**Background**

Small electronics and assembly shops dispense adhesive, solder, drive screws and inspect parts by hand. They need a desktop three-axis Cartesian robot that one operator can load from the front. The first version goes out as an inspection unit with a smart camera. We plan 1,200 a year.

**Goals**

- Working travel: 300 mm fore and aft, 320 mm sideways, 100 mm vertically.
- Load: 15 kg of work and fixture, 7 kg of tool.
- Speed with light loads: 1,000 mm/s horizontally, 400 mm/s vertically. Acceleration with full load: 3.4 m/s².
- Repeatability: ±0.01 mm.
- At least 180 mm clear between the work surface and the frame above it.

**Constraints**

- Bench space 650 mm wide and 600 mm deep, height 750 mm. Mass with the camera at most 42 kg, for two people to lift.
- Supply 100 to 240 V mains, with the controller built in.
- Stop button at the front, to stand a push of 250 N. A stop must cut the drives through two channels and leave the logic alive. The tool must not sink when power fails.
- Indoor use. Drips and dropped screws from the work must not reach guides or drives.
- Work fixtures screw to M4 threads on a 50 mm grid. Tools screw to two M5 threads, 40 mm apart, in an upright front face.
- The camera is 52 x 117 x 67 mm and weighs 0.9 kg with its 120 mm square light hood, which ends 93 mm below the camera's top. It has two M4 threads in its top, 30 mm apart.
- The user connects 16 inputs, 16 outputs, a pendant, a guard switch and Ethernet.

We assemble and test in house. Around us are foundries, forges, extruders, moulders, sheet-metal, welding and machining shops, platers, board assemblers and the usual dealers in motion parts.

**Design reasoning**

**Which part moves where**

The worst loads are 15 kg of work, 7 kg of tool, and either of them running into its end stop at 1 m/s. The ±0.01 mm asks for preloaded guides and a stiff frame.

A single column with a cantilevered arm gives the best access. Its arm would reach 407 mm from the column to the far end of the sideways travel. A beam on two columns spans 527 mm between their middles. For the same section and load, the tip of the arm sags (407³/3) / (527³/48), or about seven times as much as the middle of the beam. I take two columns.

Fore and aft, either the gantry or the table can travel. A travelling gantry needs guides on both flanks and drags the head's cables along. I let the table travel. It is 176 mm long, so 300 mm of travel sweeps 476 mm, which becomes the length of the base. The head runs across the beam and carries the vertical axis.

The columns stand outside the base and leave 494 mm between them. The beam's underside is 235 mm above the fixture plate. At 200 mm the camera's hood would touch the plate after 73 of the 100 mm that the tool travels.

**Base, columns and beam**

The base holds the rails, columns and controller. An aluminium casting suits 1,200 a year and gives walls, ribs and seats in one piece. I estimate it at 8.6 kg. In iron with the same walls it would weigh about 23 kg and take the robot past 42 kg. It is A356, sand-cast, with 6 mm walls, an 8 mm deck, 1° of draft and ribs under the deck. The rail floor, column pads and motor seat are then milled.

Columns and beam have constant sections, so they are 6063-T6 extrusions, milled at their seats, slots and notches. The beam is open to the front. A 6 mm web carries the rails, and a closed cell low in the section takes the twist. With 7 kg at the tool face, 110 mm before the rail face, that twist is 7 x 9.81 x 0.11 = 7.6 N m. On rails 55 mm apart it is a pull of 137 N on the upper one.

**Belts across, a screw down**

A 20 mm lead screw would have to turn at 3,000 rpm for 1,000 mm/s, too fast for a stepper of this size. A 20-tooth pulley of 3 mm pitch moves 60 mm a turn and needs 1,000 rpm. With 30,000 microsteps a turn, one step is 0.002 mm.

| Axis | Force asked at 3.4 m/s², full load | Motor, running up to about 500 rpm |
|---|---|---|
| Table | 16.6 kg x 3.4 = 56 N, about 72 with drag | 1.1 N m / 9.55 mm = 115 N |
| Head | 11.4 kg x 3.4 = 39 N, about 52 with drag | 0.72 N m / 9.55 mm = 75 N |
| Tool | 7.9 kg x (9.81 + 3.4) = 104 N, about 125 with drag | 200 N |

The head's belt drive, used on the vertical axis, would give 75 N against 104 N, so it fails. A 12 mm ball screw of 20 mm lead gives 2π x 0.72 x 0.9 / 0.02, or about 200 N. The weight turns it back with 77.5 N x 20 mm / 2π = 0.25 N m, and a 0.8 N m spring-applied brake on the motor holds that.

The table runs on two 15 mm miniature rails with four blocks, the head on two 12 mm rails with four, the tool slide on one 15 mm rail with two. The table's rails are 410 mm long: 303 mm of travel with overrun, 54 between the blocks, 42 of block and 9 for squeezed buffers make 408.

Both long belts use the same design of milled tension block, turned idler pin and toothed wedge clamp. Each belt run is set to 80 N, more than full load pulls.

Urethane buffers of 400 N/mm catch an axis that coasts. The loaded table brings 8.3 J, which squeezes two buffers by √(8.3 / 400,000) = 4.6 mm. The head brings 5.7 J and squeezes one by 5.3 mm, close to the 5.5 mm it is rated for. Urethane varies by more than that, so the head needs a buffer with more stroke. The slow vertical axis ends on two urethane-sleeved pins.

**Drips, screws and cables**

A sheet-steel cover lies over the table's drive. The saddle, an extrusion, reaches round both edges of the cover: each lip hangs in a groove of the saddle with 1.5 mm on either side. A drip or a screw has to climb to get in.

A fixed aluminium band closes the beam's front between two slots, and the carriage embraces it. The upper slot is 13 mm high, so the head's cables pass there too. They leave the base through the left column, cross the beam in a bought cable chain of 30 mm bend radius, and rise inside the head, behind its frame. None hangs outside, apart from the camera's leads below the head.

**Controller and stop**

Five of the six boards, a 24 V 200 W supply, mains filter and relay sit on a bent steel pan that closes the base from below. Logic takes 2.3 A and the motors peak at 6 A, together 199 W, so nothing is in hand at the peak.

One stop channel drops the relay that feeds the three driver boards, and the other opens a switch on each driver. Stop button, pendant and guard socket have a contact in each channel. The logic is fed ahead of the relay.

The front cover is moulded in flame-retardant ABS, with a gusset on either side of the stop button. The head's covers are ABS as well. The cover and chain brackets, the flags and the column caps are laser-cut steel. The plates and blocks of the vertical axis are milled, because bearing seat, motor slots and screw have to agree.

**Putting it together square**

The table's rails go in first, one of them against a 1.5 mm ledge, then motor, belt and saddle. Columns and beam follow on dowels. Where two dowels locate a column, the table, the fixture plate or the head frame, one enters a round hole and the other a slot with ±0.5 mm of room, so a small error in spacing does no harm. With two round holes, 76 mm apart, I would expect about one pair of carriage and head frame in ten to need fitting by hand. The carriage slides in from the beam's open end, followed by chain, motor, belt, band and end covers. The head is built on the carriage. Last come the pan with its electrics, the covers, the table and the camera.

For service the front cover lifts off first and its leads are unplugged. The pan then unscrews together with the rear panel. Once the table's sensor is unplugged and the base's earth lead is off, slack in the harness lets it lie beside the base.

**Against the brief**

- Travel: 300, 320 and 100 mm met, the last with this camera too, since its hood starts 108 mm above the fixture plate.
- Loads: the drives carry 15 and 7 kg. Guide life is to be worked out with the head's own weight and the tool's overhang, then tested.
- Acceleration: met with full load up to about 500 rpm, which is 500 mm/s on the belts and 167 mm/s on the screw.
- Top speeds: to be tested with light loads, since motor torque falls above 500 rpm.
- Repeatability: to be tested. The columns, 372 mm long for the camera's sake, sway more than the 317 mm that would do for the bare robot, so the test has to be made on them. There are no encoders, so a lost step shows only at the next homing.
- Clear height: met, 235 mm under the beam for the 180 asked. Under the camera's hood 108 mm remain.
- Loading from the front: met, since the table comes out to 51 mm ahead of the hood.
- Size: met without plugs, 560 x 540 x 694 mm with the sockets, of 650 x 600 x 750. The plugs and cables at the rear and the Ethernet plug at the front share the other 60 mm of depth, still to be checked.
- Mass: met, 37.4 kg with the camera, of 42.
- Supply and built-in controller: met for 100 to 240 V by the unit in the base, but not shown for power. With 199 of its 200 W taken on estimates, it must grow, or the controller must cap the joint peak.
- 250 N on the stop button: to be tested.
- Two-channel stop with live logic: built in, to be tested. I claim no safety category.
- Tool held without power: met with a whole belt, 0.8 against 0.25 N m, and missed with a broken one. The brake acts through the belt, so a broken belt would let the tool sink. It must move from the motor to the upper end of the ball screw, where its seat, a longer screw end and the taller head have yet to be fitted into the 56 mm left below 750. Until then no hands may come under the tool. Later the manual can allow them only after a stop, because the brake is released while the drives are live.
- Drips and screws: labyrinth to be tested. The beam's slots stay open to a stray screw and have yet to get brushes.
- Fixture, tool and camera threads, and the user's connections: met, with 16 M4 at 50 mm, two M5 at 40, two camera screws at 30, 37 pins for 32 signals, and sockets for pendant, guard and Ethernet. The fixture plate's own screws take four of the table's 16 threads.

One joint stays awkward. The beam sits on one round dowel in each column, so the columns have to bend a little if their spacing is off. This stays open until one of the beam's two holes becomes a slot along the beam.

**A brake behind the belt**

The model that follows still has the brake on the motor, and the sizes and mass above are its own. The brake holds up every delivery, because hands come under the tool when it is set up or a dropped screw is picked out.

design.py (build123d, millimetres) builds the pieces and their assembly, and ends with product, the parts list, where each made piece names the folder of its shop programs. Its other words: bodies: what moves as one, the first standing still; joins: how the copies of a body hold; joints: a tree, each at 0 in the pose drawn; stops: copies that meet at the end of a range; loops: pins that close a linkage; couples: gears, screws, belts and cables; cables: drawn only; order: each copy with the way it comes from, and how far; show: about six seconds of the product at work; in_place: wound, tied or threaded where it sits; carries: the load of its use; yearly: how many are made in a year; spec: the ratings, loads, sizes and flows of such a product; drives: what moves each axis; tools: tool points with their payload; unit: two parts of one bought reducer or screw. Part 1 of 4:

FILE: design.py
"""Three-axis desktop gantry robot of the 300 mm class, with a camera as its tool.

The table runs fore and aft (X), the head across the beam (Y), the tool up and down (Z).
"""

import math
from functools import cache
from typing import NamedTuple

from build123d import *


# ---------------------------------------------------------------- main sizes
WIDTH, DEPTH, HEIGHT, OPEN_HEIGHT = 560, 535, 694, 235
X_TRAVEL, Y_TRAVEL, Z_TRAVEL = 300, 320, 100
OVERRUN = 1.5  # from each end of the travel until its stop is touched
TABLE_POSE, HEAD_POSE = 57, 2

UP, DOWN, RIGHT, LEFT, BACK, FRONT = (0, 0, 1), (0, 0, -1), (1, 0, 0), (-1, 0, 0), (0, 1, 0), (0, -1, 0)
PITCH = {3: 0.5, 4: 0.7, 5: 0.8, 6: 1.0, 8: 1.25}
CLEAR = {3: 3.4, 4: 4.5, 5: 5.5, 6: 6.6, 8: 9.0}
CLINCH = {3: (4.2, 6.3, 1.5), 4: (5.4, 7.9, 2), 6: (8.7, 11, 4)}  # self-clinching nuts: hole, across, high
DRILL_POINT = 0.3  # length of a drill's point, in diameters
PIN_SLOT_WAY = 1


# ---------------------------------------------------------------- holes and outlines
class Holes(NamedTuple):
    """A pattern of like holes: their mouths, the way into the piece, and their sizes."""

    at: list
    along: tuple
    d: float
    depth: float
    how: str = "drill"
    blind: bool = False
    seat: tuple = ()  # counterbore: diameter, depth
    sink: float = 0  # countersink: diameter

    @property
    def pilot(self):
        """Diameter and depth of the drilling that comes before a tap or reamer."""
        if self.how == "tap":
            return round(self.d - PITCH[self.d] + 0.01, 1), self.depth + 3 * PITCH[self.d] * self.blind
        if self.how == "ream":
            return self.d - 0.2, self.depth + 1.0 * self.blind
        return self.d, self.depth

    def places(self, inward=0.0):
        """Where the screws or pins of these holes stand, so far in from the mouths."""
        way = Vector(self.along)
        return [Plane(Vector(p) + way * inward, z_dir=-way).location for p in self.at]

    def heads(self):
        return self.places(self.seat[1] if self.seat else 0)


def tapped(at, along, d, depth, blind=True):
    return Holes(at, along, d, depth, "tap", blind)


def reamed(at, along, d, depth, blind=True):
    return Holes(at, along, d, depth, "ream", blind)


def cut_holes(table):
    """Drills a table of hole patterns into the part that is being built."""
    cutters = []
    for holes in table.values():
        r, (core, deep) = holes.d / 2, holes.pilot
        mouth = [(r, 0)]
        if holes.seat:
            mouth = [(holes.seat[0] / 2, 0), (holes.seat[0] / 2, -holes.seat[1]), (r, -holes.seat[1])]
        if holes.sink:
            mouth = [(holes.sink / 2, 0), (r, r - holes.sink / 2)]
        step = [(core / 2, -holes.depth), (core / 2, -deep)] if deep > holes.depth else []
        tip = (0, -deep - DRILL_POINT * core * holes.blind)
        cutter = Solid.revolve(Plane.XZ * outline([(0, 0), *mouth, (r, -holes.depth), *step, tip]), 360, Axis.Z)
        cutters += [cutter.moved(place) for place in holes.places()]
    add(cutters, mode=Mode.SUBTRACT)


class PinSlot(NamedTuple):
    """Takes the second of two dowels: H7 across its flanks, which point at the first dowel's reamed hole."""

    at: tuple
    along: tuple
    lengthwise: tuple
    d: float
    depth: float


def cut_pin_slot(slot):
    """Cuts a dowel's slot into the part that is being built."""
    with BuildSketch(Plane(slot.at, x_dir=slot.lengthwise, z_dir=slot.along), mode=Mode.PRIVATE) as mouth:
        SlotCenterToCenter(PIN_SLOT_WAY, slot.d)
    extrude(mouth.sketch, slot.depth, dir=slot.along, mode=Mode.SUBTRACT)


def outline(corners):
    """A face through corners (u, v), rounded where a corner is (u, v, radius)."""
    with BuildSketch(mode=Mode.PRIVATE) as sketch:
        add(Face(Wire.make_polygon([c[:2] for c in corners])))
        for u, v, *radius in corners:
            if radius:
                fillet(sketch.vertices().sort_by_distance((u, v, 0))[0], radius[0])
    face = sketch.face()
    return face if face.normal_at().Z > 0 else -face


def both_sides(half):
    """The corners of a symmetric outline, from those of its right half."""
    return [*half, *[(-u, *rest) for u, *rest in reversed(half)]]


def grid(xs, ys, zs):
    listed = lambda v: v if isinstance(v, (list, tuple)) else [v]
    return [(x, y, z) for x in listed(xs) for y in listed(ys) for z in listed(zs)]


def pair(offset, middle=0):
    return [middle - offset, middle + offset]


def row(count, pitch, middle=0):
    return [middle + (k - (count - 1) / 2) * pitch for k in range(count)]


def block(xs, ys, zs, mode=Mode.ADD):
    """Adds or cuts a box between two values of each coordinate."""
    with Locations((sum(xs) / 2, sum(ys) / 2, sum(zs) / 2)):
        Box(*(abs(b - a) for a, b in (xs, ys, zs)), mode=mode)


def post(d, zs, at=(0, 0), mode=Mode.ADD):
    """Adds or cuts an upright cylinder between two heights."""
    with Locations((*at, sum(zs) / 2)):
        Cylinder(d / 2, abs(zs[1] - zs[0]), mode=mode)


def turned(corners):
    """The solid of a half section (radius, z) about the z axis."""
    return Solid.revolve(Plane.XZ * outline(corners), 360, Axis.Z)


def drafted(face, z, length, draft):
    """A prism from height z, up or down by length, that narrows by its draft."""
    start = Pos(0, 0, z) * face
    return Solid.extrude_taper(start if length > 0 else -start, Vector(0, 0, length), draft)


def rounded_box(xs, ys, radius):
    return outline([(xs[0], ys[0], radius), (xs[1], ys[0], radius), (xs[1], ys[1], radius), (xs[0], ys[1], radius)])


def disc(d, at=(0, 0)):
    return Pos(*at) * Face(Wire.make_circle(d / 2))


def bent_angle(long, short, t, r):
    """Section of a sheet bent square: outer corner at the origin, legs along +u and +v."""
    return outline([(0, 0, r + t), (long, 0), (long, t), (t, t, r), (t, short), (0, short)])


def rise(length, degrees):
    return length * math.tan(math.radians(degrees))


SLOT_MOUTH, SLOT_LIP, SLOT_WIDTH, SLOT_DEPTH = 5.2, 2.0, 9.0, 6.2  # T-slot for M4 nuts


def t_slot():
    """A T-slot that opens at v = 0 and runs down into the profile."""
    return outline(both_sides([(SLOT_MOUTH / 2, 0), (SLOT_MOUTH / 2, -SLOT_LIP), (SLOT_WIDTH / 2, -SLOT_LIP), (SLOT_WIDTH / 2, -SLOT_DEPTH, 0.5)]))


# ---------------------------------------------------------------- guides and belt drives
class Guide(NamedTuple):
    """A miniature profile rail and its block, to the sizes common to their makers."""

    rail_w: float
    rail_h: float
    pitch: float
    block_w: float
    block_l: float
    height: float
    gap: float
    holes_across: float
    holes_along: float
    holes_deep: float


GUIDE_15 = Guide(15, 10, 40, 32, 42, 16, 4, 25, 20, 4)
GUIDE_12 = Guide(12, 8, 25, 27, 35, 13, 3, 20, 15, 3.5)
RAIL_SEAT = (6, 4.5)
X_RAIL_L, Y_RAIL_L, Z_RAIL_L = 410, 404, 200
SHOULDER = 1.5  # height of the ledge that a master rail lies against

# A drive is laid out from the face that carries its rails: origin on the motor's axis, x toward the idler.
FACE_WALL = 6
TEETH, BELT_PITCH, BELT_WIDTH, BELT_BACK = 20, 3, 15, 1.2
FEED = TEETH * BELT_PITCH  # mm a turn
PULLEY_TIP_R, PULLEY_FLANGE_D, PULLEY_HUB_D = 9.17, 23, 19
PULLEY_HUB, PULLEY_LOW, PULLEY_HIGH = -4, 1.5, 19.5
BELT_LOW = 3
BELT_OUTSIDE = PULLEY_TIP_R + BELT_BACK
X_SPAN, Y_SPAN, Z_SPAN = ((length - FEED) / 2 for length in (840, 981, 186))
MOTOR_SIZE, MOTOR_HOLES, MOTOR_PILOT, MOTOR_SHAFT, MOTOR_LENGTH, X_MOTOR_LENGTH = 60, 50, 36, 10, 54, 87
PILOT_BORE = MOTOR_PILOT + 0.1
SLACKEN, TIGHTEN = 6, 3  # an idler's way: inward until its belt lifts over the flanges, and outward
TAKE_UP, TAKE_UP_MIDDLE = SLACKEN + TIGHTEN, (TIGHTEN - SLACKEN) / 2
LOCK_OFFSET, IDLER_FOOT, JACK_DEPTH = 17, 8, 18
IDLER_SLOT = IDLER_FOOT + 0.2
CLAMP_LENGTH, CLAMP_SCREWS, CLAMP_SCREW_OFFSET, CLAMP_TOP, CLAMP_RIB = 30, 10, -4.5, 19, 14.5
WEDGE_ANGLE, WEDGE_RIB, WEDGE_DRAW = 18, 7, 1.5  # the clamp's slope, the back of the rib that it climbs, and its way left to climb
CLAMP_SCREW_HOLE, CLAMP_SCREW_SEAT, CLAMP_SCREW_WALL = 4, 7, 2  # the screws follow the wedge sideways
BUFFER_D, BUFFER_L, BUFFER_THREAD, BUFFER_STUD = 16, 20, 5, 5.5
SENSOR_HOLES = 6.5
FLAG_T, FLAG_BLADE, FLAG_FOOT, FLAG_HOLE, FLAG_SPAN = 1, 14.5, 11, 6.5, (-8, 4)


def wedge_slope(height):
    """How far aside of the drive's middle the wedge meets its rib, at a height over the face."""
    return rise(CLAMP_TOP - height, WEDGE_ANGLE)


def clamp_ribs():
    """Corners (aside, height) of the two ribs that a belt clamp wedges between: one behind the belt, one with the slope."""
    behind = [(-CLAMP_RIB, BELT_LOW, 1), (-BELT_OUTSIDE, BELT_LOW, 0.5), (-BELT_OUTSIDE, CLAMP_TOP)]
    return [*behind, (0, CLAMP_TOP), (wedge_slope(BELT_LOW), BELT_LOW, 0.5), (WEDGE_RIB, BELT_LOW, 0.5), (WEDGE_RIB, CLAMP_TOP)]


# ---------------------------------------------------------------- base: origin in the middle of its rim
BASE_W, BASE_L, BASE_H, BASE_WALL, BASE_DRAFT = 486, 476, 105, 6, 1
BASE_CORNER, BASE_EDGE = 10, 8
DECK_T, ROOT = 8, 2.5  # the deck, and the blend at the foot of its ribs
BASE_AT = Pos(0, DEPTH - BASE_L / 2, 24)
UNDER_DECK = BASE_H - DECK_T
X_FACE = 97  # floor of the trough
X_BLOCKS, SADDLE_L = 27, 102
X_STOP = X_TRAVEL / 2 + OVERRUN + SADDLE_L / 2
TROUGH_X, TROUGH_Y, TROUGH_WALL, TROUGH_TOP, TROUGH_CORNER = 55.5, pair(X_STOP + BUFFER_L), 5, 118, 10.5
END_WALLS, END_WALL_TOP = ((-230.4, -213), (213, 233.4)), 125.5  # the saddle's buffers strike the trough's raised ends
POST_D, POST_X, POST_Y, POST_TOP = 11, 62.5, (-221, 226), 126.5
X_RAIL_OFFSET = 37
RIB_LOW, CROSS_RIBS, RAIL_RIB_END = 72, (-60, 40, 140), 205
FRONT_WINDOW, REAR_WINDOW, WINDOW_TOP = 200, 180, 72  # half widths and height
REAR_T, REAR_Y, REAR_HALF, REAR_H, REAR_CORNER = 1.5, BASE_L / 2 - 1, 207, 88, 10.5  # the rear panel lies in a recess round its window
REAR_TOP_SCREWS, REAR_SIDE_SCREWS = (row(4, 90), 80), (pair(200), (22, 52))
COLUMN_W, COLUMN_D, COLUMN_L, COLUMN_CORNER = 33, 92, 372, 5
PAD_X, PAD_TOP = WIDTH / 2 - COLUMN_W, 102
COLUMN_Y = (BASE_L - COLUMN_D) / 2
COLUMN_SLOTS, COLUMN_BOLTS, COLUMN_PIN = 25, (14, 89), 52
HARNESS_Z, HARNESS_D, LEAD_D = 45, 22, 12  # holes for the split bushes; the leads pass with their plugs
BOLT_BOSS_X = 228
PAN_SIDE_Y, PAN_REAR_X = (-205, CROSS_RIBS[0], 90), pair(200)
PAN_SCREWS = [*grid(pair(235), PAN_SIDE_Y, 0), *grid(PAN_REAR_X, 230, 0)]
COVER_SCREW_X, COVER_SCREW_Z = 200, 84
KEYHOLE_D, KEYHOLE_SLOT, KEYHOLE_SEAT, KEYHOLE_LIFT = 7, 3.6, 0.35, 5.5  # the front cover hangs in two keyholes
BASE_EARTH = (X_RAIL_OFFSET, 120, RIB_LOW)
DECK_HOLES = grid([*pair(138), *pair(215)], row(5, 63, 38), BASE_H)
DECK_BOSS = (10, 7)  # closes each deck hole from below
FRONT_FOOT = (220, -164)
REAR_FOOT_AT, REAR_RIB = (168, 210), (196, 196)  # a rib backs the pan beside each rear foot: its place and its front end
FOOT_RIBS, FOOT_RIB_X = pair(11, FRONT_FOOT[1]), 210  # they back the pan over each front foot
X_MOTOR_Y, X_SENSOR, X_SENSOR_LEAD = 192, (-17, -X_STOP - 10), (-35, -214.5, X_FACE)
X_IDLER_Y = X_MOTOR_Y - X_SPAN
X_DRIVE = BASE_AT * Plane((0, X_MOTOR_Y, X_FACE), x_dir=FRONT, z_dir=UP).location


def front_wall(z):
    return -BASE_L / 2 + rise(z, BASE_DRAFT)


def pad_holes(side):
    x, inward = side * PAD_X, (-side, 0, 0)
    return {
        f"bolts {side}": tapped(grid(x, pair(COLUMN_SLOTS, COLUMN_Y), COLUMN_BOLTS), inward, 8, PAD_X - BOLT_BOSS_X + 3, False),
        f"pins {side}": reamed(grid(x, pair(COLUMN_SLOTS, COLUMN_Y), COLUMN_PIN), inward, 6, PAD_X - BOLT_BOSS_X + 3, False),
    }


BASE_HOLES = {
    "rails": tapped(grid(pair(X_RAIL_OFFSET), row(10, GUIDE_15.pitch), X_FACE), DOWN, 3, 8),
    "motor": Holes(grid(pair(MOTOR_HOLES / 2), pair(MOTOR_HOLES / 2, X_MOTOR_Y), X_FACE), DOWN, CLEAR[4], FACE_WALL),
    "locks": tapped(grid(pair(LOCK_OFFSET), X_IDLER_Y, X_FACE), DOWN, 4, FACE_WALL, False),
    "sensor": tapped(grid(X_SENSOR[0], pair(SENSOR_HOLES, X_SENSOR[1]), X_FACE), DOWN, 3, FACE_WALL, False),
    "sensor lead": Holes([X_SENSOR_LEAD], DOWN, LEAD_D, FACE_WALL),
    "posts": tapped(grid(pair(POST_X), POST_Y, POST_TOP), DOWN, 4, 9),
    "deck": tapped(DECK_HOLES, DOWN, 4, 8),
    "rear top": tapped(grid(REAR_TOP_SCREWS[0], REAR_Y - REAR_T, REAR_TOP_SCREWS[1]), FRONT, 3, 5, False),
    "rear sides": tapped(grid(REAR_SIDE_SCREWS[0], REAR_Y - REAR_T, REAR_SIDE_SCREWS[1]), FRONT, 3, 6),
    "pan": tapped(PAN_SCREWS, UP, 4, 10),
    "jack": Holes([(0, front_wall(X_FACE - JACK_DEPTH - 4), X_FACE - JACK_DEPTH)], BACK, CLEAR[4], BASE_WALL + 1),
    "earth": tapped([BASE_EARTH], UP, 4, 8),
    "harness": Holes([(-PAD_X, COLUMN_Y, HARNESS_Z)], RIGHT, HARNESS_D, 13),
    **pad_holes(1),
    **pad_holes(-1),
}
KEYHOLES = [((x, COVER_SCREW_Z + KEYHOLE_SEAT + KEYHOLE_LIFT / 2), (x, COVER_SCREW_Z + KEYHOLE_LIFT)) for x in pair(COVER_SCREW_X)]  # slot, eye


def trough_floor():
    return rounded_box(pair(TROUGH_X), TROUGH_Y, TROUGH_CORNER)


def rail_seat():
    """The trough's floor, up to the ledge of the master rail."""
    return rounded_box((-TROUGH_X, X_RAIL_OFFSET + GUIDE_15.rail_w / 2), TROUGH_Y, TROUGH_CORNER)


def drive_pads():
    """Seats of the X motor and the tension block, under the trough."""
    return [rounded_box(pair(31), pair(31, X_MOTOR_Y), 4), rounded_box(pair(24), (X_IDLER_Y - 30, X_IDLER_Y + 18), 4)]


def rib_root(half):
    """The two blends where a rib hangs from a face at v = 0."""
    return outline(both_sides([(half + ROOT + 1, 1), (half + ROOT + 1, 0), (half, 0, ROOT), (half - 0.2, -ROOT - 1)]))


def base_room(below=0):
    """The hollow under the deck, between its ribs and bosses."""
    grow = rise(below, BASE_DRAFT)
    inner_x, inner_y = BASE_W / 2 - BASE_WALL, BASE_L / 2 - BASE_WALL
    hang = lambda face, low: drafted(face, UNDER_DECK + 1, low - UNDER_DECK - 1, BASE_DRAFT)
    with BuildPart(mode=Mode.PRIVATE) as room:
        add(drafted(rounded_box(pair(inner_x + grow), pair(inner_y + grow), 6), -below, UNDER_DECK + below, BASE_DRAFT))
        fillet(room.edges().group_by(Axis.Z)[-1], 3)
        add(hang(rounded_box(pair(TROUGH_X + BASE_WALL), pair(BASE_L / 2), 3), X_FACE - FACE_WALL + 1), mode=Mode.SUBTRACT)
        for pad in drive_pads():
            extrude(Pos(0, 0, X_FACE) * pad, -FACE_WALL, mode=Mode.SUBTRACT)
        for x in pair(X_RAIL_OFFSET):
            add(hang(rounded_box(pair(4.5, x), pair(RAIL_RIB_END), 4), RIB_LOW), mode=Mode.SUBTRACT)
            extrude(Plane.XZ * Pos(x, X_FACE - FACE_WALL + 1) * rib_root(4.3), X_MOTOR_Y - 35, both=True, mode=Mode.SUBTRACT)
        for y in CROSS_RIBS:
            add(hang(rounded_box(pair(BASE_W / 2), pair(3, y), 1), RIB_LOW), mode=Mode.SUBTRACT)
            extrude(Plane.YZ * Pos(y, UNDER_DECK) * rib_root(2.9), BASE_W / 2, both=True, mode=Mode.SUBTRACT)
        for x, y, _ in PAN_SCREWS:
            add(hang(disc(14, (x, y)), -below - 1), mode=Mode.SUBTRACT)
        add([hang(disc(DECK_BOSS[0], p[:2]), UNDER_DECK - DECK_BOSS[1]) for p in DECK_HOLES], mode=Mode.SUBTRACT)
        for side in (-1, 1):
            add(hang(rounded_box(pair(4.5, side * REAR_RIB[0]), (REAR_RIB[1], BASE_L / 2), 3), -below - 1), mode=Mode.SUBTRACT)
            for y in FOOT_RIBS:
                add(hang(rounded_box(sorted((side * (FOOT_RIB_X - 2), side * PAD_X)), pair(4, y), 3), -below - 1), mode=Mode.SUBTRACT)
            for y in pair(COLUMN_SLOTS, COLUMN_Y):
                boss = rounded_box(sorted((side * (BOLT_BOSS_X - 2), side * PAD_X)), pair(11, y), 5)
                add(hang(boss, -below - 1), mode=Mode.SUBTRACT)
    return room.part


def base_windows():
    """Openings behind the front cover and for the rear panel."""
    windows = []
    for half, side in ((FRONT_WINDOW, -1), (REAR_WINDOW, 1)):
        plan = rounded_box(pair(half + rise(WINDOW_TOP + 3, 2)), pair(15, side * BASE_L / 2), 7)
        window = drafted(plan, -3, WINDOW_TOP + 3, 2)
        windows.append(window.fillet(3, window.edges().group_by(Axis.Z)[-1]))
    return windows


def base_skin(stock=0):
    """The base as one solid; stock is left under the rim, on the pads and on the posts."""
    grow = rise(stock, BASE_DRAFT)
    with BuildPart(mode=Mode.PRIVATE) as base:
        add(drafted(rounded_box(pair(BASE_W / 2 + grow), pair(BASE_L / 2 + grow), BASE_CORNER + grow), -stock, BASE_H + stock, BASE_DRAFT))
        fillet(base.edges().group_by(Axis.Z)[-1], BASE_EDGE)
        pad_x = PAD_X + (stock + rise(PAD_TOP, BASE_DRAFT) if stock else BASE_WALL)
        with BuildPart(mode=Mode.PRIVATE) as pads:
            add(drafted(rounded_box(pair(pad_x), (COLUMN_Y - COLUMN_D / 2 - 4, BASE_L / 2 - 0.5), 4), -stock, PAD_TOP + stock, BASE_DRAFT))
            if not stock:
                block(pair(PAD_X), pair(BASE_L), pair(BASE_H * 2), Mode.INTERSECT)
        add(pads.part)
        across = pair(TROUGH_X + TROUGH_WALL + 0.5)
        add(drafted(rounded_box(across, (END_WALLS[0][0], END_WALLS[1][1]), 6), UNDER_DECK, TROUGH_TOP - UNDER_DECK, BASE_DRAFT))
        for ends in END_WALLS:
            add(drafted(rounded_box(across, ends, 6), UNDER_DECK, END_WALL_TOP - UNDER_DECK, BASE_DRAFT))
        for x, y, _ in grid(pair(POST_X), POST_Y, 0):
            add(drafted(disc(POST_D + 1, (x, y)), UNDER_DECK, POST_TOP + stock - UNDER_DECK, BASE_DRAFT))
    return base.part


def rear_outline(low, play=0):
    """The rear panel, or with play its recess, in x and z."""
    return outline(both_sides([(REAR_HALF + play, low), (REAR_HALF + play, REAR_H + play, REAR_CORNER + play)]))


@cache
def make_base():
    with BuildPart() as base:
        add(base_skin())
        add([base_room(), *base_windows()], mode=Mode.SUBTRACT)
        extrude(Pos(0, 0, X_FACE + SHOULDER) * trough_floor(), POST_TOP, mode=Mode.SUBTRACT)
        extrude(Pos(0, 0, X_FACE) * rail_seat(), SHOULDER, mode=Mode.SUBTRACT)
        with BuildSketch(Plane.XY.offset(X_FACE)):
            with Locations((0, X_MOTOR_Y)):
                Circle(PILOT_BORE / 2)
            with Locations((0, X_IDLER_Y - TAKE_UP_MIDDLE)):
                SlotCenterToCenter(TAKE_UP, IDLER_SLOT, rotation=90)
        extrude(amount=-FACE_WALL, mode=Mode.SUBTRACT)
        with BuildSketch(Plane.XZ.offset(BASE_L / 2)):
            for slot, eye in KEYHOLES:
                with Locations(slot):
                    SlotCenterToCenter(KEYHOLE_LIFT, KEYHOLE_SLOT, rotation=90)
                with Locations(eye):
                    Circle(KEYHOLE_D / 2)
        extrude(amount=-BASE_WALL - 2, mode=Mode.SUBTRACT)
        extrude(Plane.XZ.offset(REAR_T - REAR_Y) * rear_outline(-1, 0.5), -BASE_WALL, mode=Mode.SUBTRACT)
        cut_holes(BASE_HOLES)
    return base.part


# ---------------------------------------------------------------- X cover: origin on its top, over the base's origin
X_COVER_T, X_COVER_HALF, X_COVER_Y, X_COVER_LIP, X_COVER_APRON = 1.5, 71, (-232, BASE_L / 2), 10, 22.5
X_COVER_AT = BASE_AT * Pos(0, 0, POST_TOP + X_COVER_T)
X_COVER_HOLES = {"posts": Holes(grid(pair(POST_X), POST_Y, 0), DOWN, CLEAR[4], X_COVER_T)}


def make_x_cover():
    t, bend = X_COVER_T, 2 * X_COVER_T
    front, rear = X_COVER_Y
    with BuildPart() as cover:
        block(pair(X_COVER_HALF - bend), (front + bend, rear - bend), (-t, 0))
        for side in (-1, 1):
            lip = Plane((side * X_COVER_HALF, (front + rear) / 2, 0), x_dir=(-side, 0, 0), z_dir=(0, -side, 0))
            extrude(lip * bent_angle(2 * bend, X_COVER_LIP, t, t), (rear - front) / 2 - bend, both=True)
        for y, way, drop in ((front, 1, X_COVER_APRON), (rear, -1, X_COVER_LIP)):
            end = Plane((0, y, 0), x_dir=(0, way, 0), z_dir=(-way, 0, 0))
            extrude(end * bent_angle(2 * bend, drop, t, t), X_COVER_HALF - bend, both=True)
            block(pair(X_COVER_HALF), (y, y + way * t), (-drop, -bend - t))
        cut_holes(X_COVER_HOLES)
    return cover.part


# ---------------------------------------------------------------- saddle and table: origin on the trough's floor, and on the table's underside
SADDLE_AT = BASE_AT * Pos(0, TABLE_POSE, X_FACE)
SADDLE_TOP, SADDLE_CEILING, SADDLE_RIB_L, SADDLE_FOOT_X = 28, 23, 40, 53.5
X_BUFFER_Z, X_FLAG_Z = 20.5, 21
HOOK_X, HOOK_LOW, TABLE_SEAT = (72.5, 80), 13, 30
TABLE_W, TABLE_L, TABLE_H, TABLE_FOOT_X, FIXTURE_T = 170, 176, 8, 71.5, 2
TABLE_SCREW_X, TABLE_SCREW_Y, TABLE_GRID, TABLE_PINS = sum(HOOK_X) / 2, 45, 50, 50
TABLE_AT = SADDLE_AT * Pos(0, 0, TABLE_SEAT)


def block_screws(guide, rails, blocks):
    """Across and along: where the screws of all blocks lie."""
    return [a for r in rails for a in pair(guide.holes_across / 2, r)], [a for b in blocks for a in pair(guide.holes_along / 2, b)]


SADDLE_HOLES = {
    "blocks": Holes(grid(*block_screws(GUIDE_15, pair(X_RAIL_OFFSET), pair(X_BLOCKS)), SADDLE_TOP), DOWN, CLEAR[3], SADDLE_TOP - GUIDE_15.height, seat=(6, 3)),
    "clamp": Holes(grid(CLAMP_SCREW_OFFSET, pair(CLAMP_SCREWS), SADDLE_TOP), DOWN, CLAMP_SCREW_HOLE, SADDLE_TOP - CLAMP_TOP, seat=(CLAMP_SCREW_SEAT, SADDLE_TOP - CLAMP_TOP - CLAMP_SCREW_WALL)),
    "table": tapped(grid(pair(TABLE_SCREW_X), pair(TABLE_SCREW_Y), TABLE_SEAT), DOWN, 4, 8),
    "pins": reamed(grid(pair(TABLE_SCREW_X), 0, TABLE_SEAT), DOWN, 4, 6),
    "flag": tapped([(X_SENSOR[0] - FLAG_HOLE, -SADDLE_L / 2, X_FLAG_Z)], BACK, 3, 7),
    **{f"buffers {end}": tapped(grid(pair(X_RAIL_OFFSET), end * SADDLE_L / 2, X_BUFFER_Z), (0, -end, 0), BUFFER_THREAD, 8) for end in (-1, 1)},
}


def saddle_section():
    """Feet for the blocks, a channel for the belt, and a hook round each lip of the X cover."""
    foot, (inner, outer) = GUIDE_15.height, HOOK_X
    hook = [(SADDLE_FOOT_X, foot, 0.5), (SADDLE_FOOT_X, 22.5, 1), (62.5, 22.5, 1), (62.5, HOOK_LOW, 5), (outer, HOOK_LOW, 7), (outer, TABLE_SEAT), (inner, TABLE_SEAT), (inner, 19, 2), (68, 19, 2), (68, SADDLE_TOP, 2)]
    return outline([*both_sides(hook), (-CLAMP_RIB, foot), *clamp_ribs(), (CLAMP_RIB, CLAMP_TOP), (CLAMP_RIB, foot)])


def saddle_pocket(end):
    """Room for a pulley to run under one end."""
    return rounded_box(pair(CLAMP_RIB), sorted((end * SADDLE_RIB_L / 2, end * (SADDLE_L / 2 + 8))), 5.5)


def make_saddle():
    with BuildPart() as saddle:
        extrude(Plane.XZ * saddle_section(), SADDLE_L / 2, both=True)
        for end in (-1, 1):
            extrude(saddle_pocket(end), SADDLE_CEILING, mode=Mode.SUBTRACT)
        cut_holes(SADDLE_HOLES)
    return saddle.part


TABLE_HOLES = {
    "saddle": Holes(grid(pair(TABLE_SCREW_X), pair(TABLE_SCREW_Y), TABLE_H), DOWN, CLEAR[4], TABLE_H, seat=(7.5, 4.4)),
    "saddle pin": reamed([(-TABLE_SCREW_X, 0, TABLE_H)], DOWN, 4, TABLE_H, False),
    "grid": tapped(grid(row(4, TABLE_GRID), row(4, TABLE_GRID), TABLE_H), DOWN, 4, TABLE_H, False),
    "pins": reamed(grid(0, pair(TABLE_PINS), TABLE_H), DOWN, 4, TABLE_H, False),
}
TABLE_PIN_SLOT = PinSlot((TABLE_SCREW_X, 0, TABLE_H), DOWN, RIGHT, 4, TABLE_H)


def table_section():
    return outline(both_sides([(TABLE_W / 2, TABLE_H, 0.5), (TABLE_W / 2, 0, 0.5), (TABLE_FOOT_X, 0), (TABLE_FOOT_X, 4.5, 2.5), (49, 4.5), (47, 2.5)]))


def make_table():
    with BuildPart() as table:
        extrude(Plane.XZ * table_section(), TABLE_L / 2, both=True)
        cut_holes(TABLE_HOLES)
        cut_pin_slot(TABLE_PIN_SLOT)
    return table.part


FIXTURE_HOLES = {
    "grid": Holes(grid(row(4, TABLE_GRID), row(4, TABLE_GRID), FIXTURE_T), DOWN, CLEAR[4], FIXTURE_T),
    "pin": reamed([(0, -TABLE_PINS, FIXTURE_T)], DOWN, 4, FIXTURE_T, False),
    "windows": Holes([*grid(pair(22), 0, FIXTURE_T), (0, -30, FIXTURE_T)], DOWN, 14, FIXTURE_T),
}
FIXTURE_PIN_SLOT = PinSlot((0, TABLE_PINS, FIXTURE_T), DOWN, BACK, 4, FIXTURE_T)


def make_fixture_plate():
    with BuildPart() as plate:
        with BuildSketch():
            RectangleRounded(TABLE_W - 2, TABLE_L - 2, 2)
        extrude(amount=FIXTURE_T)
        cut_holes(FIXTURE_HOLES)
        cut_pin_slot(FIXTURE_PIN_SLOT)
    return plate.part


# ---------------------------------------------------------------- columns: origin in the middle of the foot, +x outward
BAND_HALF, BAND_SINK = 12.5, 1
COLUMN_X = PAD_X + COLUMN_W / 2
COLUMNS_AT = [BASE_AT * Pos(COLUMN_X, COLUMN_Y, 0), BASE_AT * Pos(-COLUMN_X, COLUMN_Y, 0) * Rot(0, 0, 180)]
COLUMN_CAP_T, COLUMN_CAP_SCREWS, BEAM_BOLT_OFFSET, COLUMN_PIN_DEPTH = 1, (12, 40.5), 0.5, 15
BEAM_PIN = (-6.5, -COLUMN_SLOTS)  # a dowel in each column's top sets the beam square to X
BEAM_BOLT_X = pair(COLUMN_X + BEAM_BOLT_OFFSET)
COLUMN_HOLES = {
    "bolts": Holes(grid(COLUMN_W / 2, pair(COLUMN_SLOTS), COLUMN_BOLTS), LEFT, CLEAR[8], COLUMN_W, seat=(14, 9)),
    "pin": reamed([(-COLUMN_W / 2, -COLUMN_SLOTS, COLUMN_PIN)], RIGHT, 6, COLUMN_PIN_DEPTH),
    "harness": Holes([(-COLUMN_W / 2, 0, HARNESS_Z)], RIGHT, HARNESS_D + 3, 6),
    "beam": tapped(grid(BEAM_BOLT_OFFSET, pair(COLUMN_SLOTS), COLUMN_L), DOWN, 6, 16),
    "beam pin": reamed([(*BEAM_PIN, COLUMN_L)], DOWN, 4, 6),
    "cap": tapped(grid(*map(pair, COLUMN_CAP_SCREWS), 0), UP, 3, 7),
}
COLUMN_PIN_SLOT = PinSlot((-COLUMN_W / 2, COLUMN_SLOTS, COLUMN_PIN), RIGHT, BACK, 6, COLUMN_PIN_DEPTH)


def column_section():
    with BuildSketch(mode=Mode.PRIVATE) as section:
        RectangleRounded(COLUMN_W, COLUMN_D, COLUMN_CORNER)
        for side in (-1, 1):
            with Locations((side * COLUMN_W / 2, 0)):
                Rectangle(2 * BAND_SINK, 2 * BAND_HALF, mode=Mode.SUBTRACT)
            for y in pair(COLUMN_SLOTS):
                add(Pos(side * COLUMN_W / 2, y) * Rot(0, 0, -side * 90) * t_slot(), mode=Mode.SUBTRACT)
        RectangleRounded(24, 32, 3, mode=Mode.SUBTRACT)  # the harness's way
        with Locations(*[(0, y) for y in pair(38)]):
            RectangleRounded(15, 9, 2, mode=Mode.SUBTRACT)
    return section.face()


def make_column():
    with BuildPart() as column:
        extrude(column_section(), COLUMN_L)
        cut_holes(COLUMN_HOLES)
        cut_pin_slot(COLUMN_PIN_SLOT)
    return column.part


SLOT_NUT, SLOT_NUT_Z = (7, 2.2), COLUMN_L - 8  # square nut DIN 562 M4, parked at the top of each outer slot
COLUMN_CAP_HOLES = {"screws": Holes(grid(*map(pair, COLUMN_CAP_SCREWS), 0), UP, CLEAR[3], COLUMN_CAP_T)}


def make_column_cap():
    with BuildPart() as cap:
        with BuildSketch():
            RectangleRounded(COLUMN_W - 1, COLUMN_D - 1, COLUMN_CORNER - 0.5)
        extrude(amount=COLUMN_CAP_T)
        cut_holes(COLUMN_CAP_HOLES)
    return cap.part


# ---------------------------------------------------------------- beam: origin on its underside, between the columns
END_COVER_T, END_COVER_LEG, END_COVER_SKIN = 5, 16, 1.5
BEAM_L, BEAM_H = WIDTH - 2 * END_COVER_T, 114
BEAM_AT = BASE_AT * Pos(0, COLUMN_Y, COLUMN_L)
BEAM_FRONT, BEAM_REAR = -COLUMN_D / 2 + END_COVER_SKIN, COLUMN_D / 2
SILL, BAND_Z, LINTEL, BAND_T = 20, (28, 96), 109, 3
RIB_COUNT, RIB_PITCH = 16, 1.5
GROOVE_RIB, GROOVE_RIB_H = 11, 8
Y_FACE, BEAM_FLOOR, BEAM_SHELF, WEB_TOP, Y_RAILS = -18, 6.5, 23, 92, (28, 83)
Y_AXIS_Z = BEAM_H / 2
END_SCREWS = (36, 51)
Y_MOTOR_X = -231.5
Y_IDLER_X = Y_MOTOR_X + Y_SPAN
Y_BLOCKS, CARRIAGE_L = 18, 94
Y_STOP = Y_TRAVEL / 2 + OVERRUN + CARRIAGE_L / 2
BAND_SCREWS = (pair(270), pair(24, Y_AXIS_Z))
Y_SENSOR = (-Y_STOP - 11.5, Y_AXIS_Z - 31)
STOP_BLOCK_X, STOP_BLOCK_Z, STOP_BLOCK_SCREWS = Y_STOP + BUFFER_L, 82.5, (11, 19)
RISER_X, RISER_Y = (-BEAM_L / 2, -258), (-9, 16)  # the harness is laid into this notch from the beam's open end
CHAIN_Y, CHAIN_SCREWS, BOLT_PASSAGE = 22.5, (21, 34), 11
Y_DRIVE = BEAM_AT * Plane((Y_MOTOR_X, Y_FACE, Y_AXIS_Z), x_dir=RIGHT, z_dir=FRONT).location
BEAM_HOLES = {
    "rails": tapped(grid(row(16, GUIDE_12.pitch), Y_FACE, Y_RAILS), BACK, 3, FACE_WALL, False),
    "motor": Holes(grid(pair(MOTOR_HOLES / 2, Y_MOTOR_X), Y_FACE, pair(MOTOR_HOLES / 2, Y_AXIS_Z)), BACK, CLEAR[4], FACE_WALL),
    "stop blocks": tapped(grid([x for u in STOP_BLOCK_SCREWS for x in pair(STOP_BLOCK_X + u)], Y_FACE, STOP_BLOCK_Z), BACK, 4, FACE_WALL, False),
    "locks": tapped(grid(Y_IDLER_X, Y_FACE, pair(LOCK_OFFSET, Y_AXIS_Z)), BACK, 4, FACE_WALL, False),
    "lock keyways": Holes(grid(Y_IDLER_X, BEAM_REAR, pair(LOCK_OFFSET, Y_AXIS_Z)), FRONT, 10, 4),
    "sensor": tapped(grid(pair(SENSOR_HOLES, Y_SENSOR[0]), Y_FACE, Y_SENSOR[1]), BACK, 3, FACE_WALL, False),
    "band": tapped(grid(BAND_SCREWS[0], Y_FACE, BAND_SCREWS[1]), BACK, 3, FACE_WALL, False),
    "front bolts": Holes(grid(BEAM_BOLT_X, -COLUMN_SLOTS, 0), UP, CLEAR[6], BEAM_FLOOR),
    "rear bolts": Holes(grid(BEAM_BOLT_X, COLUMN_SLOTS, 0), UP, CLEAR[6], BEAM_SHELF),
    "front keyways": Holes(grid(BEAM_BOLT_X, -COLUMN_SLOTS, BEAM_H), DOWN, BOLT_PASSAGE, 6),
    "rear keyways": Holes(grid(BEAM_BOLT_X, COLUMN_SLOTS, BEAM_H + GROOVE_RIB_H), DOWN, BOLT_PASSAGE, GROOVE_RIB_H + 6),
    "right pin": reamed([(COLUMN_X + BEAM_PIN[0], BEAM_PIN[1], 0)], UP, 4, BEAM_FLOOR, False),
    "left pin": reamed([(-COLUMN_X - BEAM_PIN[0], -BEAM_PIN[1], 0)], UP, 4, BEAM_SHELF, False),
    "chain": Holes(grid(CHAIN_SCREWS, CHAIN_Y, 0), UP, CLEAR[3], BEAM_SHELF, seat=(7, 1.5)),
    **{f"end {side}": tapped(grid(side * BEAM_L / 2, pair(END_SCREWS[0]), pair(END_SCREWS[1], Y_AXIS_Z)), (-side, 0, 0), 4, 12) for side in (-1, 1)},
}


def beam_section():
    """Open to the front; a web carries the rails, and a closed cell under the chain takes the twist."""
    web, ledge, port = Y_FACE + FACE_WALL, Y_RAILS[1] + GUIDE_12.rail_w / 2, END_SCREWS[0] - 4.5
    roof, boss, wall, top = BEAM_H - 4, BEAM_H - 10.5, BEAM_REAR - 3.5, BEAM_H + GROOVE_RIB_H
    rib = pair(GROOVE_RIB, COLUMN_SLOTS)
    outside = [(BEAM_FRONT, SILL, 0.5), (BEAM_FRONT, 0, 1), (BEAM_REAR, 0, 2), (BEAM_REAR, BEAM_H, 2), (rib[1], BEAM_H), (rib[1], top, 1.5), (rib[0], top, 1.5), (rib[0], BEAM_H), (BEAM_FRONT, BEAM_H, 3)]
    upper = [(BEAM_FRONT, LINTEL, 1), (-port - 9, LINTEL), (-port - 9, boss, 2), (-port, boss, 2), (-port, roof, 2), (port, roof, 2), (port, boss, 1), (wall - 5, boss), (wall - 5, 88.5, 1), (wall, 88.5)]
    middle = [(wall, BEAM_SHELF, 1), (web, BEAM_SHELF, 2), (web, 88.5, 1), (web + 8, 88.5, 1), (web + 8, WEB_TOP, 1), (Y_FACE - SHOULDER, WEB_TOP, 1), (Y_FACE - SHOULDER, ledge), (Y_FACE, ledge)]
    lower = [(Y_FACE, BEAM_FLOOR), (-port, BEAM_FLOOR, 1), (-port, 10.5, 2), (BEAM_FRONT + 3, 10.5, 1), (BEAM_FRONT + 3, SILL, 0.5)]
    with BuildSketch(mode=Mode.PRIVATE) as section:
        add(outline([*outside, *upper, *middle, *lower]))
        add(rounded_box((web, 19), (4, BEAM_SHELF - 4), 2), mode=Mode.SUBTRACT)
        add(Pos(COLUMN_SLOTS, top) * t_slot(), mode=Mode.SUBTRACT)
        for z in (16, 96):
            add(Pos(BEAM_REAR, z) * Rot(0, 0, -90) * t_slot(), mode=Mode.SUBTRACT)
    return section.face()


def riser_notch():
    return rounded_box((RISER_X[0] - 12, RISER_X[1]), RISER_Y, 5.5)


def make_beam():
    with BuildPart() as beam:
        extrude(Plane.YZ * beam_section(), BEAM_L / 2, both=True)
        with BuildSketch(Plane.XZ.offset(-Y_FACE)):
            with Locations((Y_MOTOR_X - MOTOR_SIZE / 2, Y_AXIS_Z)):  # the motor's pilot slides in from the end
                SlotCenterToCenter(MOTOR_SIZE, PILOT_BORE)
            with Locations((Y_IDLER_X + TAKE_UP_MIDDLE, Y_AXIS_Z)):
                SlotCenterToCenter(TAKE_UP, IDLER_SLOT)
        extrude(amount=-FACE_WALL, mode=Mode.SUBTRACT)
        extrude(riser_notch(), BEAM_SHELF + 0.5, mode=Mode.SUBTRACT)
        cut_holes(BEAM_HOLES)
    return beam.part


# Stop block: origin on the web under the face that carries the buffer, +x outward. It lies against the upper rail's ledge.
STOP_BLOCK_L, STOP_BLOCK_W, STOP_BLOCK_H, STOP_BLOCK_WALL, STOP_BLOCK_FOOT, Y_BUFFER_H = 23.5, 13, 22.5, 7, 10.5, 14.5
STOP_BLOCKS_AT = [BEAM_AT * Plane((end * STOP_BLOCK_X, Y_FACE, STOP_BLOCK_Z), x_dir=(end, 0, 0), z_dir=FRONT).location for end in (-1, 1)]
STOP_BLOCK_HOLES = {
    "screws": Holes(grid(STOP_BLOCK_SCREWS, 0, STOP_BLOCK_FOOT), DOWN, CLEAR[4], STOP_BLOCK_FOOT),
    "buffer": tapped([(0, 0, Y_BUFFER_H)], RIGHT, BUFFER_THREAD, STOP_BLOCK_WALL, False),
}


def stop_block_section():
    return outline([(0, 0), (STOP_BLOCK_L, 0), (STOP_BLOCK_L, STOP_BLOCK_FOOT, 0.5), (STOP_BLOCK_WALL, STOP_BLOCK_FOOT, 0.3), (STOP_BLOCK_WALL, STOP_BLOCK_H, 0.5), (0, STOP_BLOCK_H, 0.5)])


def make_stop_block():
    with BuildPart() as stop:
        extrude(Plane.XZ * stop_block_section(), STOP_BLOCK_W / 2, both=True)
        cut_holes(STOP_BLOCK_HOLES)
    return stop.part


BAND_L = BEAM_L - 0.6
BAND_HOLES = {"screws": Holes(grid(BAND_SCREWS[0], BEAM_FRONT, BAND_SCREWS[1]), BACK, CLEAR[3], BAND_T, sink=6.8)}


def band_section():
    with BuildSketch(mode=Mode.PRIVATE) as section:
        add(rounded_box((BEAM_FRONT, BEAM_FRONT + BAND_T), BAND_Z, 0.5))
        with Locations(*[(BEAM_FRONT, z) for z in row(RIB_COUNT, RIB_PITCH, sum(BAND_Z) / 2)]):
            RegularPolygon(0.55, 4, mode=Mode.SUBTRACT)
    return section.face()


def make_band():
    with BuildPart() as band:
        extrude(Plane.YZ * band_section(), BAND_L / 2, both=True)
        cut_holes(BAND_HOLES)
    return band.part


END_COVERS_AT = [BEAM_AT * Pos(BEAM_L / 2, 0, Y_AXIS_Z), BEAM_AT * Pos(-BEAM_L / 2, 0, Y_AXIS_Z) * Rot(0, 180, 0)]
END_COVER_HOLES = {
    "corners": Holes(grid(END_COVER_T, *map(pair, END_SCREWS)), LEFT, CLEAR[4], END_COVER_T, seat=(8.2, 2.4)),
    # The jack screw only tensions the belt, with about 160 N; it is never tightened home.
    "jack": Holes([(END_COVER_T, Y_FACE + JACK_DEPTH, 0)], LEFT, CLEAR[4], END_COVER_T, seat=(8.2, 2.4)),
}


def end_cover_section():
    t, half = END_COVER_T, COLUMN_D / 2
    band = [(t, -BAND_HALF), (t - BAND_SINK, -BAND_HALF), (t - BAND_SINK, BAND_HALF), (t, BAND_HALF)]
    return outline([(-END_COVER_LEG, -half, 0.5), (t, -half, COLUMN_CORNER), *band, (t, half, 3.5), (0, half), (0, BEAM_FRONT), (-END_COVER_LEG, BEAM_FRONT)])


def make_end_cover():
    with BuildPart() as cover:
        extrude(end_cover_section(), BEAM_H / 2, both=True)
        cut_holes(END_COVER_HOLES)
    return cover.part


# ---------------------------------------------------------------- Y carriage, dimensioned like the beam
CARRIAGE_AT = BEAM_AT * Pos(HEAD_POSE, 0, 0)
CARRIAGE_FRONT, CARRIAGE_PLATE, CARRIAGE_INNER, CARRIAGE_Z = -58, -47.5, -40.5, (14.5, 102.5)
CARRIAGE_SEAT = Y_FACE - GUIDE_12.height
PRONGS, CABLE_NOTCH, NOTCH_FLOOR, LEDGE_Y = (21.5, 27, 97), (-24, 2), 96.5, -25.5
CARRIAGE_SEATS = ((CARRIAGE_Z[0] - 1, Y_AXIS_Z - CLAMP_RIB), (Y_AXIS_Z + 11.5, CARRIAGE_Z[1] - 5))
HEAD_SCREW_X, HEAD_PIN_Z = 38, sum(Y_RAILS) / 2
Y_CLAMP_Z, CLAMP_ROOF, Y_FLAG_H = Y_AXIS_Z + CLAMP_SCREW_OFFSET, Y_FACE - CLAMP_TOP - CARRIAGE_INNER, 18
Y_BLOCK_SCREWS = block_screws(GUIDE_12, Y_RAILS, pair(Y_BLOCKS))
CARRIAGE_HOLES = {
    "blocks": Holes(grid(Y_BLOCK_SCREWS[1], CARRIAGE_FRONT, Y_BLOCK_SCREWS[0]), BACK, CLEAR[3], CARRIAGE_SEAT - CARRIAGE_FRONT, seat=(6, CARRIAGE_SEAT - 5 - CARRIAGE_FRONT)),
    "clamp keyways": Holes(grid(pair(CLAMP_SCREWS), CARRIAGE_FRONT, Y_CLAMP_Z), BACK, 8.5, CARRIAGE_PLATE - CARRIAGE_FRONT),
    "clamp": Holes(grid(pair(CLAMP_SCREWS), CARRIAGE_INNER, Y_CLAMP_Z), BACK, CLAMP_SCREW_HOLE, CLAMP_ROOF, seat=(CLAMP_SCREW_SEAT, CLAMP_ROOF - CLAMP_SCREW_WALL)),
    "head": tapped(grid(pair(HEAD_SCREW_X), CARRIAGE_FRONT, pair(25, HEAD_PIN_Z + 4)), BACK, 5, CARRIAGE_PLATE - CARRIAGE_FRONT, False),
    "pins": reamed(grid(pair(HEAD_SCREW_X), CARRIAGE_FRONT, HEAD_PIN_Z), BACK, 4, 6),
    "chain": tapped(grid(CHAIN_SCREWS, LEDGE_Y, CARRIAGE_Z[1]), DOWN, 3, 5, False),
    "flag": tapped([(-CARRIAGE_L / 2, Y_FACE - Y_FLAG_H, Y_SENSOR[1] + FLAG_HOLE)], RIGHT, 3, 7),
}

def carriage_section():
    """A closed profile round the band: its two prongs pass through the beam's slots."""
    (low, top), (lower, upper) = CARRIAGE_Z, CARRIAGE_SEATS
    ribs = [(Y_FACE - height, Y_AXIS_Z + aside, *radius) for aside, height, *radius in clamp_ribs()]
    below = [(CARRIAGE_FRONT, low, 1), (CARRIAGE_PLATE, low, 1), (CARRIAGE_PLATE, PRONGS[0], 0.5), (CARRIAGE_INNER, PRONGS[0], 0.5), (CARRIAGE_INNER, lower[0], 0.5), (CARRIAGE_SEAT, lower[0], 0.5)]
    belt = [(CARRIAGE_SEAT, lower[1]), *ribs, (Y_FACE - CLAMP_TOP, upper[0], 0.5), (CARRIAGE_SEAT, upper[0])]
    above = [(CARRIAGE_SEAT, upper[1]), (LEDGE_Y + 5, upper[1], 0.5), (LEDGE_Y + 5, top, 0.5), (CARRIAGE_FRONT, top, 1)]
    with BuildSketch(mode=Mode.PRIVATE) as section:
        add(outline([*below, *belt, *above]))
        add(rounded_box((CARRIAGE_PLATE, CARRIAGE_INNER), PRONGS[1:], 1), mode=Mode.SUBTRACT)
    return section.face()


def make_carriage():
    with BuildPart() as carriage:
        extrude(Plane.YZ * carriage_section(), CARRIAGE_L / 2, both=True)
        block(CABLE_NOTCH, (CARRIAGE_FRONT, 0), (NOTCH_FLOOR, BEAM_H), Mode.SUBTRACT)
        cut_holes(CARRIAGE_HOLES)
    return carriage.part


# The head's four cables lie side by side. One tie holds them down in the notch and one against the Z frame, clear of the beam
TIE_W, TIE_T, TIE_HEAD, TIE_HOLE, HARNESS_T = 2.5, 1, (4.6, 3.5), 3.4, 5
TIE_X, TIE_SPAN, TIE_Z = sum(CABLE_NOTCH) / 2, 22, 112

CHAIN_BRACKET_T = 2
CHAIN_BRACKET_AT = CARRIAGE_AT * Pos(0, 0, CARRIAGE_Z[1])
CHAIN_BRACKET_HOLES = {
    "carriage": Holes(grid(CHAIN_SCREWS, LEDGE_Y, CHAIN_BRACKET_T), DOWN, CLEAR[3], CHAIN_BRACKET_T),
    "chain": Holes(grid(CHAIN_SCREWS, CHAIN_Y, CHAIN_BRACKET_T), DOWN, CLEAR[3], CHAIN_BRACKET_T),
    "tie": Holes(grid(pair(TIE_SPAN / 2, TIE_X), LEDGE_Y, CHAIN_BRACKET_T), DOWN, TIE_HOLE, CHAIN_BRACKET_T),
}


def make_chain_bracket():
    """It carries the chain's moving end, and its finger bridges the cables in the carriage's notch."""
    tip, left, right = CABLE_NOTCH[0] - 4, CHAIN_SCREWS[0] - 6, CHAIN_SCREWS[1] + 6
    (front, finger), rear = pair(5, LEDGE_Y), CHAIN_Y + 5
    with BuildPart() as bracket:
        extrude(outline([(tip, front, 3), (right, front, 3), (right, rear, 3), (left, rear, 3), (left, finger, 3), (tip, finger, 3)]), CHAIN_BRACKET_T)
        cut_holes(CHAIN_BRACKET_HOLES)
    return bracket.part


# ---------------------------------------------------------------- pieces that the belt drives share
TENSION_X, TENSION_HALF, TENSION_T = (-10, 26), 22, 16  # origin on its top, on the idler's axis
LOCK_SLOTS, LOCK_SLOT_W = [(-TAKE_UP_MIDDLE, y) for y in pair(LOCK_OFFSET)], CLEAR[4]
TENSION_HOLES = {
    "pin": reamed([(0, 0, 0)], DOWN, IDLER_FOOT, TENSION_T, False),
    "jack": tapped([(TENSION_X[1], 0, FACE_WALL - JACK_DEPTH)], LEFT, 4, 17),
}


def make_tension_block():
    """The jack screw draws it along its slots until each run of the belt has 80 N, more than the full load pulls; two screws then lock it from behind."""
    with BuildPart() as tension:
        with BuildSketch():
            add(rounded_box(TENSION_X, pair(TENSION_HALF), 2))
            with Locations(*LOCK_SLOTS):
                SlotCenterToCenter(TAKE_UP, LOCK_SLOT_W, mode=Mode.SUBTRACT)
        extrude(amount=-TENSION_T)
        cut_holes(TENSION_HOLES)
    return tension.part


IDLER_JOURNAL, IDLER_COLLAR = 5, 6.8  # for two 685 bearings
IDLER_PRESS, BEARING_PRESS, JOURNAL_PLAY = 0.04, 0.01, 0.01  # only the turning outer rings are tight; the inner rings slide on (g6)
CLIP_GROOVE, CLIP_T, IDLER_TOP = 4, 0.7, 22  # for an E-clip DIN 6799 4


def idler_pin_profile():
    foot, journal, low = (IDLER_FOOT + IDLER_PRESS) / 2, (IDLER_JOURNAL - JOURNAL_PLAY) / 2, -FACE_WALL - TENSION_T
    groove = [(journal, PULLEY_HIGH), (CLIP_GROOVE / 2, PULLEY_HIGH), (CLIP_GROOVE / 2, PULLEY_HIGH + CLIP_T + 0.05), (journal, PULLEY_HIGH + CLIP_T + 0.05)]
    return [(0, low), (foot - 0.4, low), (foot, low + 1), (foot, 0.5), (IDLER_COLLAR / 2, 0.5), (IDLER_COLLAR / 2, PULLEY_LOW), (journal, PULLEY_LOW), *groove, (journal, IDLER_TOP - 0.4), (journal - 0.4, IDLER_TOP), (0, IDLER_TOP)]


def make_idler_pin():
    """Pressed in until it is flush with the tension block's back."""
    with BuildPart() as pin:
        revolve(Plane.XZ * outline(idler_pin_profile()), Axis.Z)
    return pin.part


CLAMP_GROOVE, CLAMP_GROOVES = (1.7, 1.15, 0.75), row(9, BELT_PITCH)  # width, depth and radius, for the teeth of an HTD 3M belt
CLAMP_Z = (BELT_LOW, CLAMP_TOP - WEDGE_DRAW)
CLAMP_HOLES = {"screws": tapped(grid(pair(CLAMP_SCREWS), CLAMP_SCREW_OFFSET, CLAMP_Z[1]), DOWN, 3, 9)}


def clamp_section():
    return outline([*[(-PULLEY_TIP_R, z) for z in CLAMP_Z[::-1]], *[(wedge_slope(z), z) for z in CLAMP_Z]])


def make_belt_clamp():
    """A toothed wedge. Its screws draw it up the sloping rib with 0.2 N m each, and it squeezes the belt against the other rib with about 700 N."""
    wide, deep, radius = CLAMP_GROOVE
    with BuildPart() as clamp:
        extrude(Plane.YZ * clamp_section(), CLAMP_LENGTH / 2, both=True)
        with BuildSketch():
            with Locations(*[(x, -PULLEY_TIP_R) for x in CLAMP_GROOVES]):
                RectangleRounded(wide, 2 * deep, radius)
        extrude(amount=CLAMP_TOP, mode=Mode.SUBTRACT)
        cut_holes(CLAMP_HOLES)
    return clamp.part


FLAG_HOLES = {"screw": Holes([(FLAG_T, -FLAG_HOLE, 0)], LEFT, CLEAR[3], FLAG_T)}


def make_flag():
    """Origin on the end face that carries it; the blade points along +x."""
    with BuildPart() as flag:
        section = Plane((0, FLAG_T / 2, FLAG_SPAN[1]), x_dir=RIGHT, z_dir=DOWN)
        extrude(section * bent_angle(FLAG_BLADE, FLAG_FOOT + FLAG_T / 2, FLAG_T, FLAG_T), FLAG_SPAN[1] - FLAG_SPAN[0])
        cut_holes(FLAG_HOLES)
    return flag.part


# ---------------------------------------------------------------- head: origin at the foot of the Z frame's front face
Z_WEB, Z_FRAME_H, Z_FLANGE_X, Z_FLANGE_Y, Z_FRAME_LIFT = 8, 249, (50.2, 56.8), -13, 10
HEAD_AT = CARRIAGE_AT * Pos(0, CARRIAGE_FRONT - Z_WEB, Z_FRAME_LIFT)
Z_RAIL_X, Z_BLOCKS, SCREW_AT, SCREW_LEAD, SCREW_D, SCREW_END = 22, (124, 170), (-17, -24.5), 20, 12, 70
SLIDE_W, SLIDE_T, SLIDE_Z, NUT_BRACKET_T = 44, 16, (5, 201), 12
SLIDE_Y = -GUIDE_15.height - SLIDE_T / 2
NUT_SEAT = SLIDE_Z[1] + NUT_BRACKET_T
Z_STOPS = (NUT_SEAT + OVERRUN, SLIDE_Z[1] - Z_TRAVEL - OVERRUN)
STOP_PIN_D, STOP_PIN_H, STOP_PIN_X = 12, 20, -38  # the wing of the nut bracket meets each pin along its sleeve
STOP_PIN_THREAD, STOP_PIN_STUD = 6, 7.5
Z_SENSOR_Z = Z_STOPS[0] + 8
Z_SENSOR_X, Z_FLAG_Y = 30, -21
TOP_PLATE_SCREWS, COVER_POST_AT, SIDE_SCREW_Y, SIDE_SCREW_Z = (-38, 0, 38), (-40, 157), -5, (25, 138, 242)
Z_DRIVE = HEAD_AT * Plane((SCREW_AT[0], SCREW_AT[1] + Z_SPAN, Z_FRAME_H + FACE_WALL), x_dir=FRONT, z_dir=UP).location
SENSOR_LEAD_AT, TOOL_LEAD_AT, LEAD_CLAMP_AT, LEAD_CLAMP_REACH, TOOL_LEAD_D = (22, 240), (43, 226), (4, 147), (15, 10), 5
Z_JACK_AT = (8, Z_FRAME_H - 5.5)  # a set screw pushes the motor back until each run of its belt has 65 N


def on_frame(holes):
    return [(x, 0, z - Z_FRAME_LIFT) for x, _, z in holes.at]


Z_FRAME_HOLES = {
    "rail": tapped(grid(Z_RAIL_X, 0, row(5, GUIDE_15.pitch, Z_RAIL_L / 2)), BACK, 3, Z_WEB, False),
    "carriage": Holes(on_frame(CARRIAGE_HOLES["head"]), BACK, CLEAR[5], Z_WEB),
    "pin": reamed(on_frame(CARRIAGE_HOLES["pins"])[:1], BACK, 4, Z_WEB, False),
    "clamp keyways": Holes(grid(pair(CLAMP_SCREWS), Z_WEB, Y_CLAMP_Z - Z_FRAME_LIFT), FRONT, CLEAR[3], Z_WEB),
    "stop pins": tapped(grid(STOP_PIN_X, 0, (Z_STOPS[0] + STOP_PIN_D / 2, Z_STOPS[1] - STOP_PIN_D / 2)), BACK, STOP_PIN_THREAD, Z_WEB, False),
    "jack": tapped([(Z_JACK_AT[0], 0, Z_JACK_AT[1])], BACK, 4, Z_WEB, False),
    "sensor": tapped(grid(Z_SENSOR_X, 0, pair(SENSOR_HOLES, Z_SENSOR_Z)), BACK, 3, Z_WEB, False),
    "leads": Holes([(x, 0, z) for x, z in (SENSOR_LEAD_AT, TOOL_LEAD_AT)], BACK, LEAD_D, Z_WEB),
    "tie": Holes(grid(pair(TIE_SPAN / 2, TIE_X), 0, TIE_Z), BACK, TIE_HOLE, Z_WEB),
    "post": Holes([(COVER_POST_AT[0], 0, COVER_POST_AT[1])], BACK, CLEAR[3], Z_WEB),
    "top": tapped(grid(TOP_PLATE_SCREWS, Z_WEB / 2, Z_FRAME_H), DOWN, 4, 7),
    **{f"cover {side}": tapped(grid(side * Z_FLANGE_X[1], SIDE_SCREW_Y, SIDE_SCREW_Z), (-side, 0, 0), 4, Z_FLANGE_X[1] - Z_FLANGE_X[0], False) for side in (-1, 1)},
}
Z_FRAME_PIN_SLOT = PinSlot(on_frame(CARRIAGE_HOLES["pins"])[1], BACK, RIGHT, 4, Z_WEB)


def z_frame_section():
    (inner, outer), ledge = Z_FLANGE_X, Z_RAIL_X - GUIDE_15.rail_w / 2
    channel = both_sides([(inner, 0, 1), (inner, Z_FLANGE_Y, 1), (outer, Z_FLANGE_Y, 1), (outer, Z_WEB, 1)])
    return outline([*channel, (ledge - 2.5, 0), (ledge - 2.5, -SHOULDER), (ledge, -SHOULDER), (ledge, 0)])


def make_z_frame():
    with BuildPart() as frame:
        extrude(z_frame_section(), Z_FRAME_H)
        cut_holes(Z_FRAME_HOLES)
        cut_pin_slot(Z_FRAME_PIN_SLOT)
    return frame.part


# Top plate and bearing housing, for two 708 angular-contact bearings
THRUST_D, THRUST_W, THRUST_RELIEF, THRUST_PROUD = 22, 7, 18, 1
HOUSING_D, HOUSING_H, HOUSING_SCREWS = 44, 16, 12
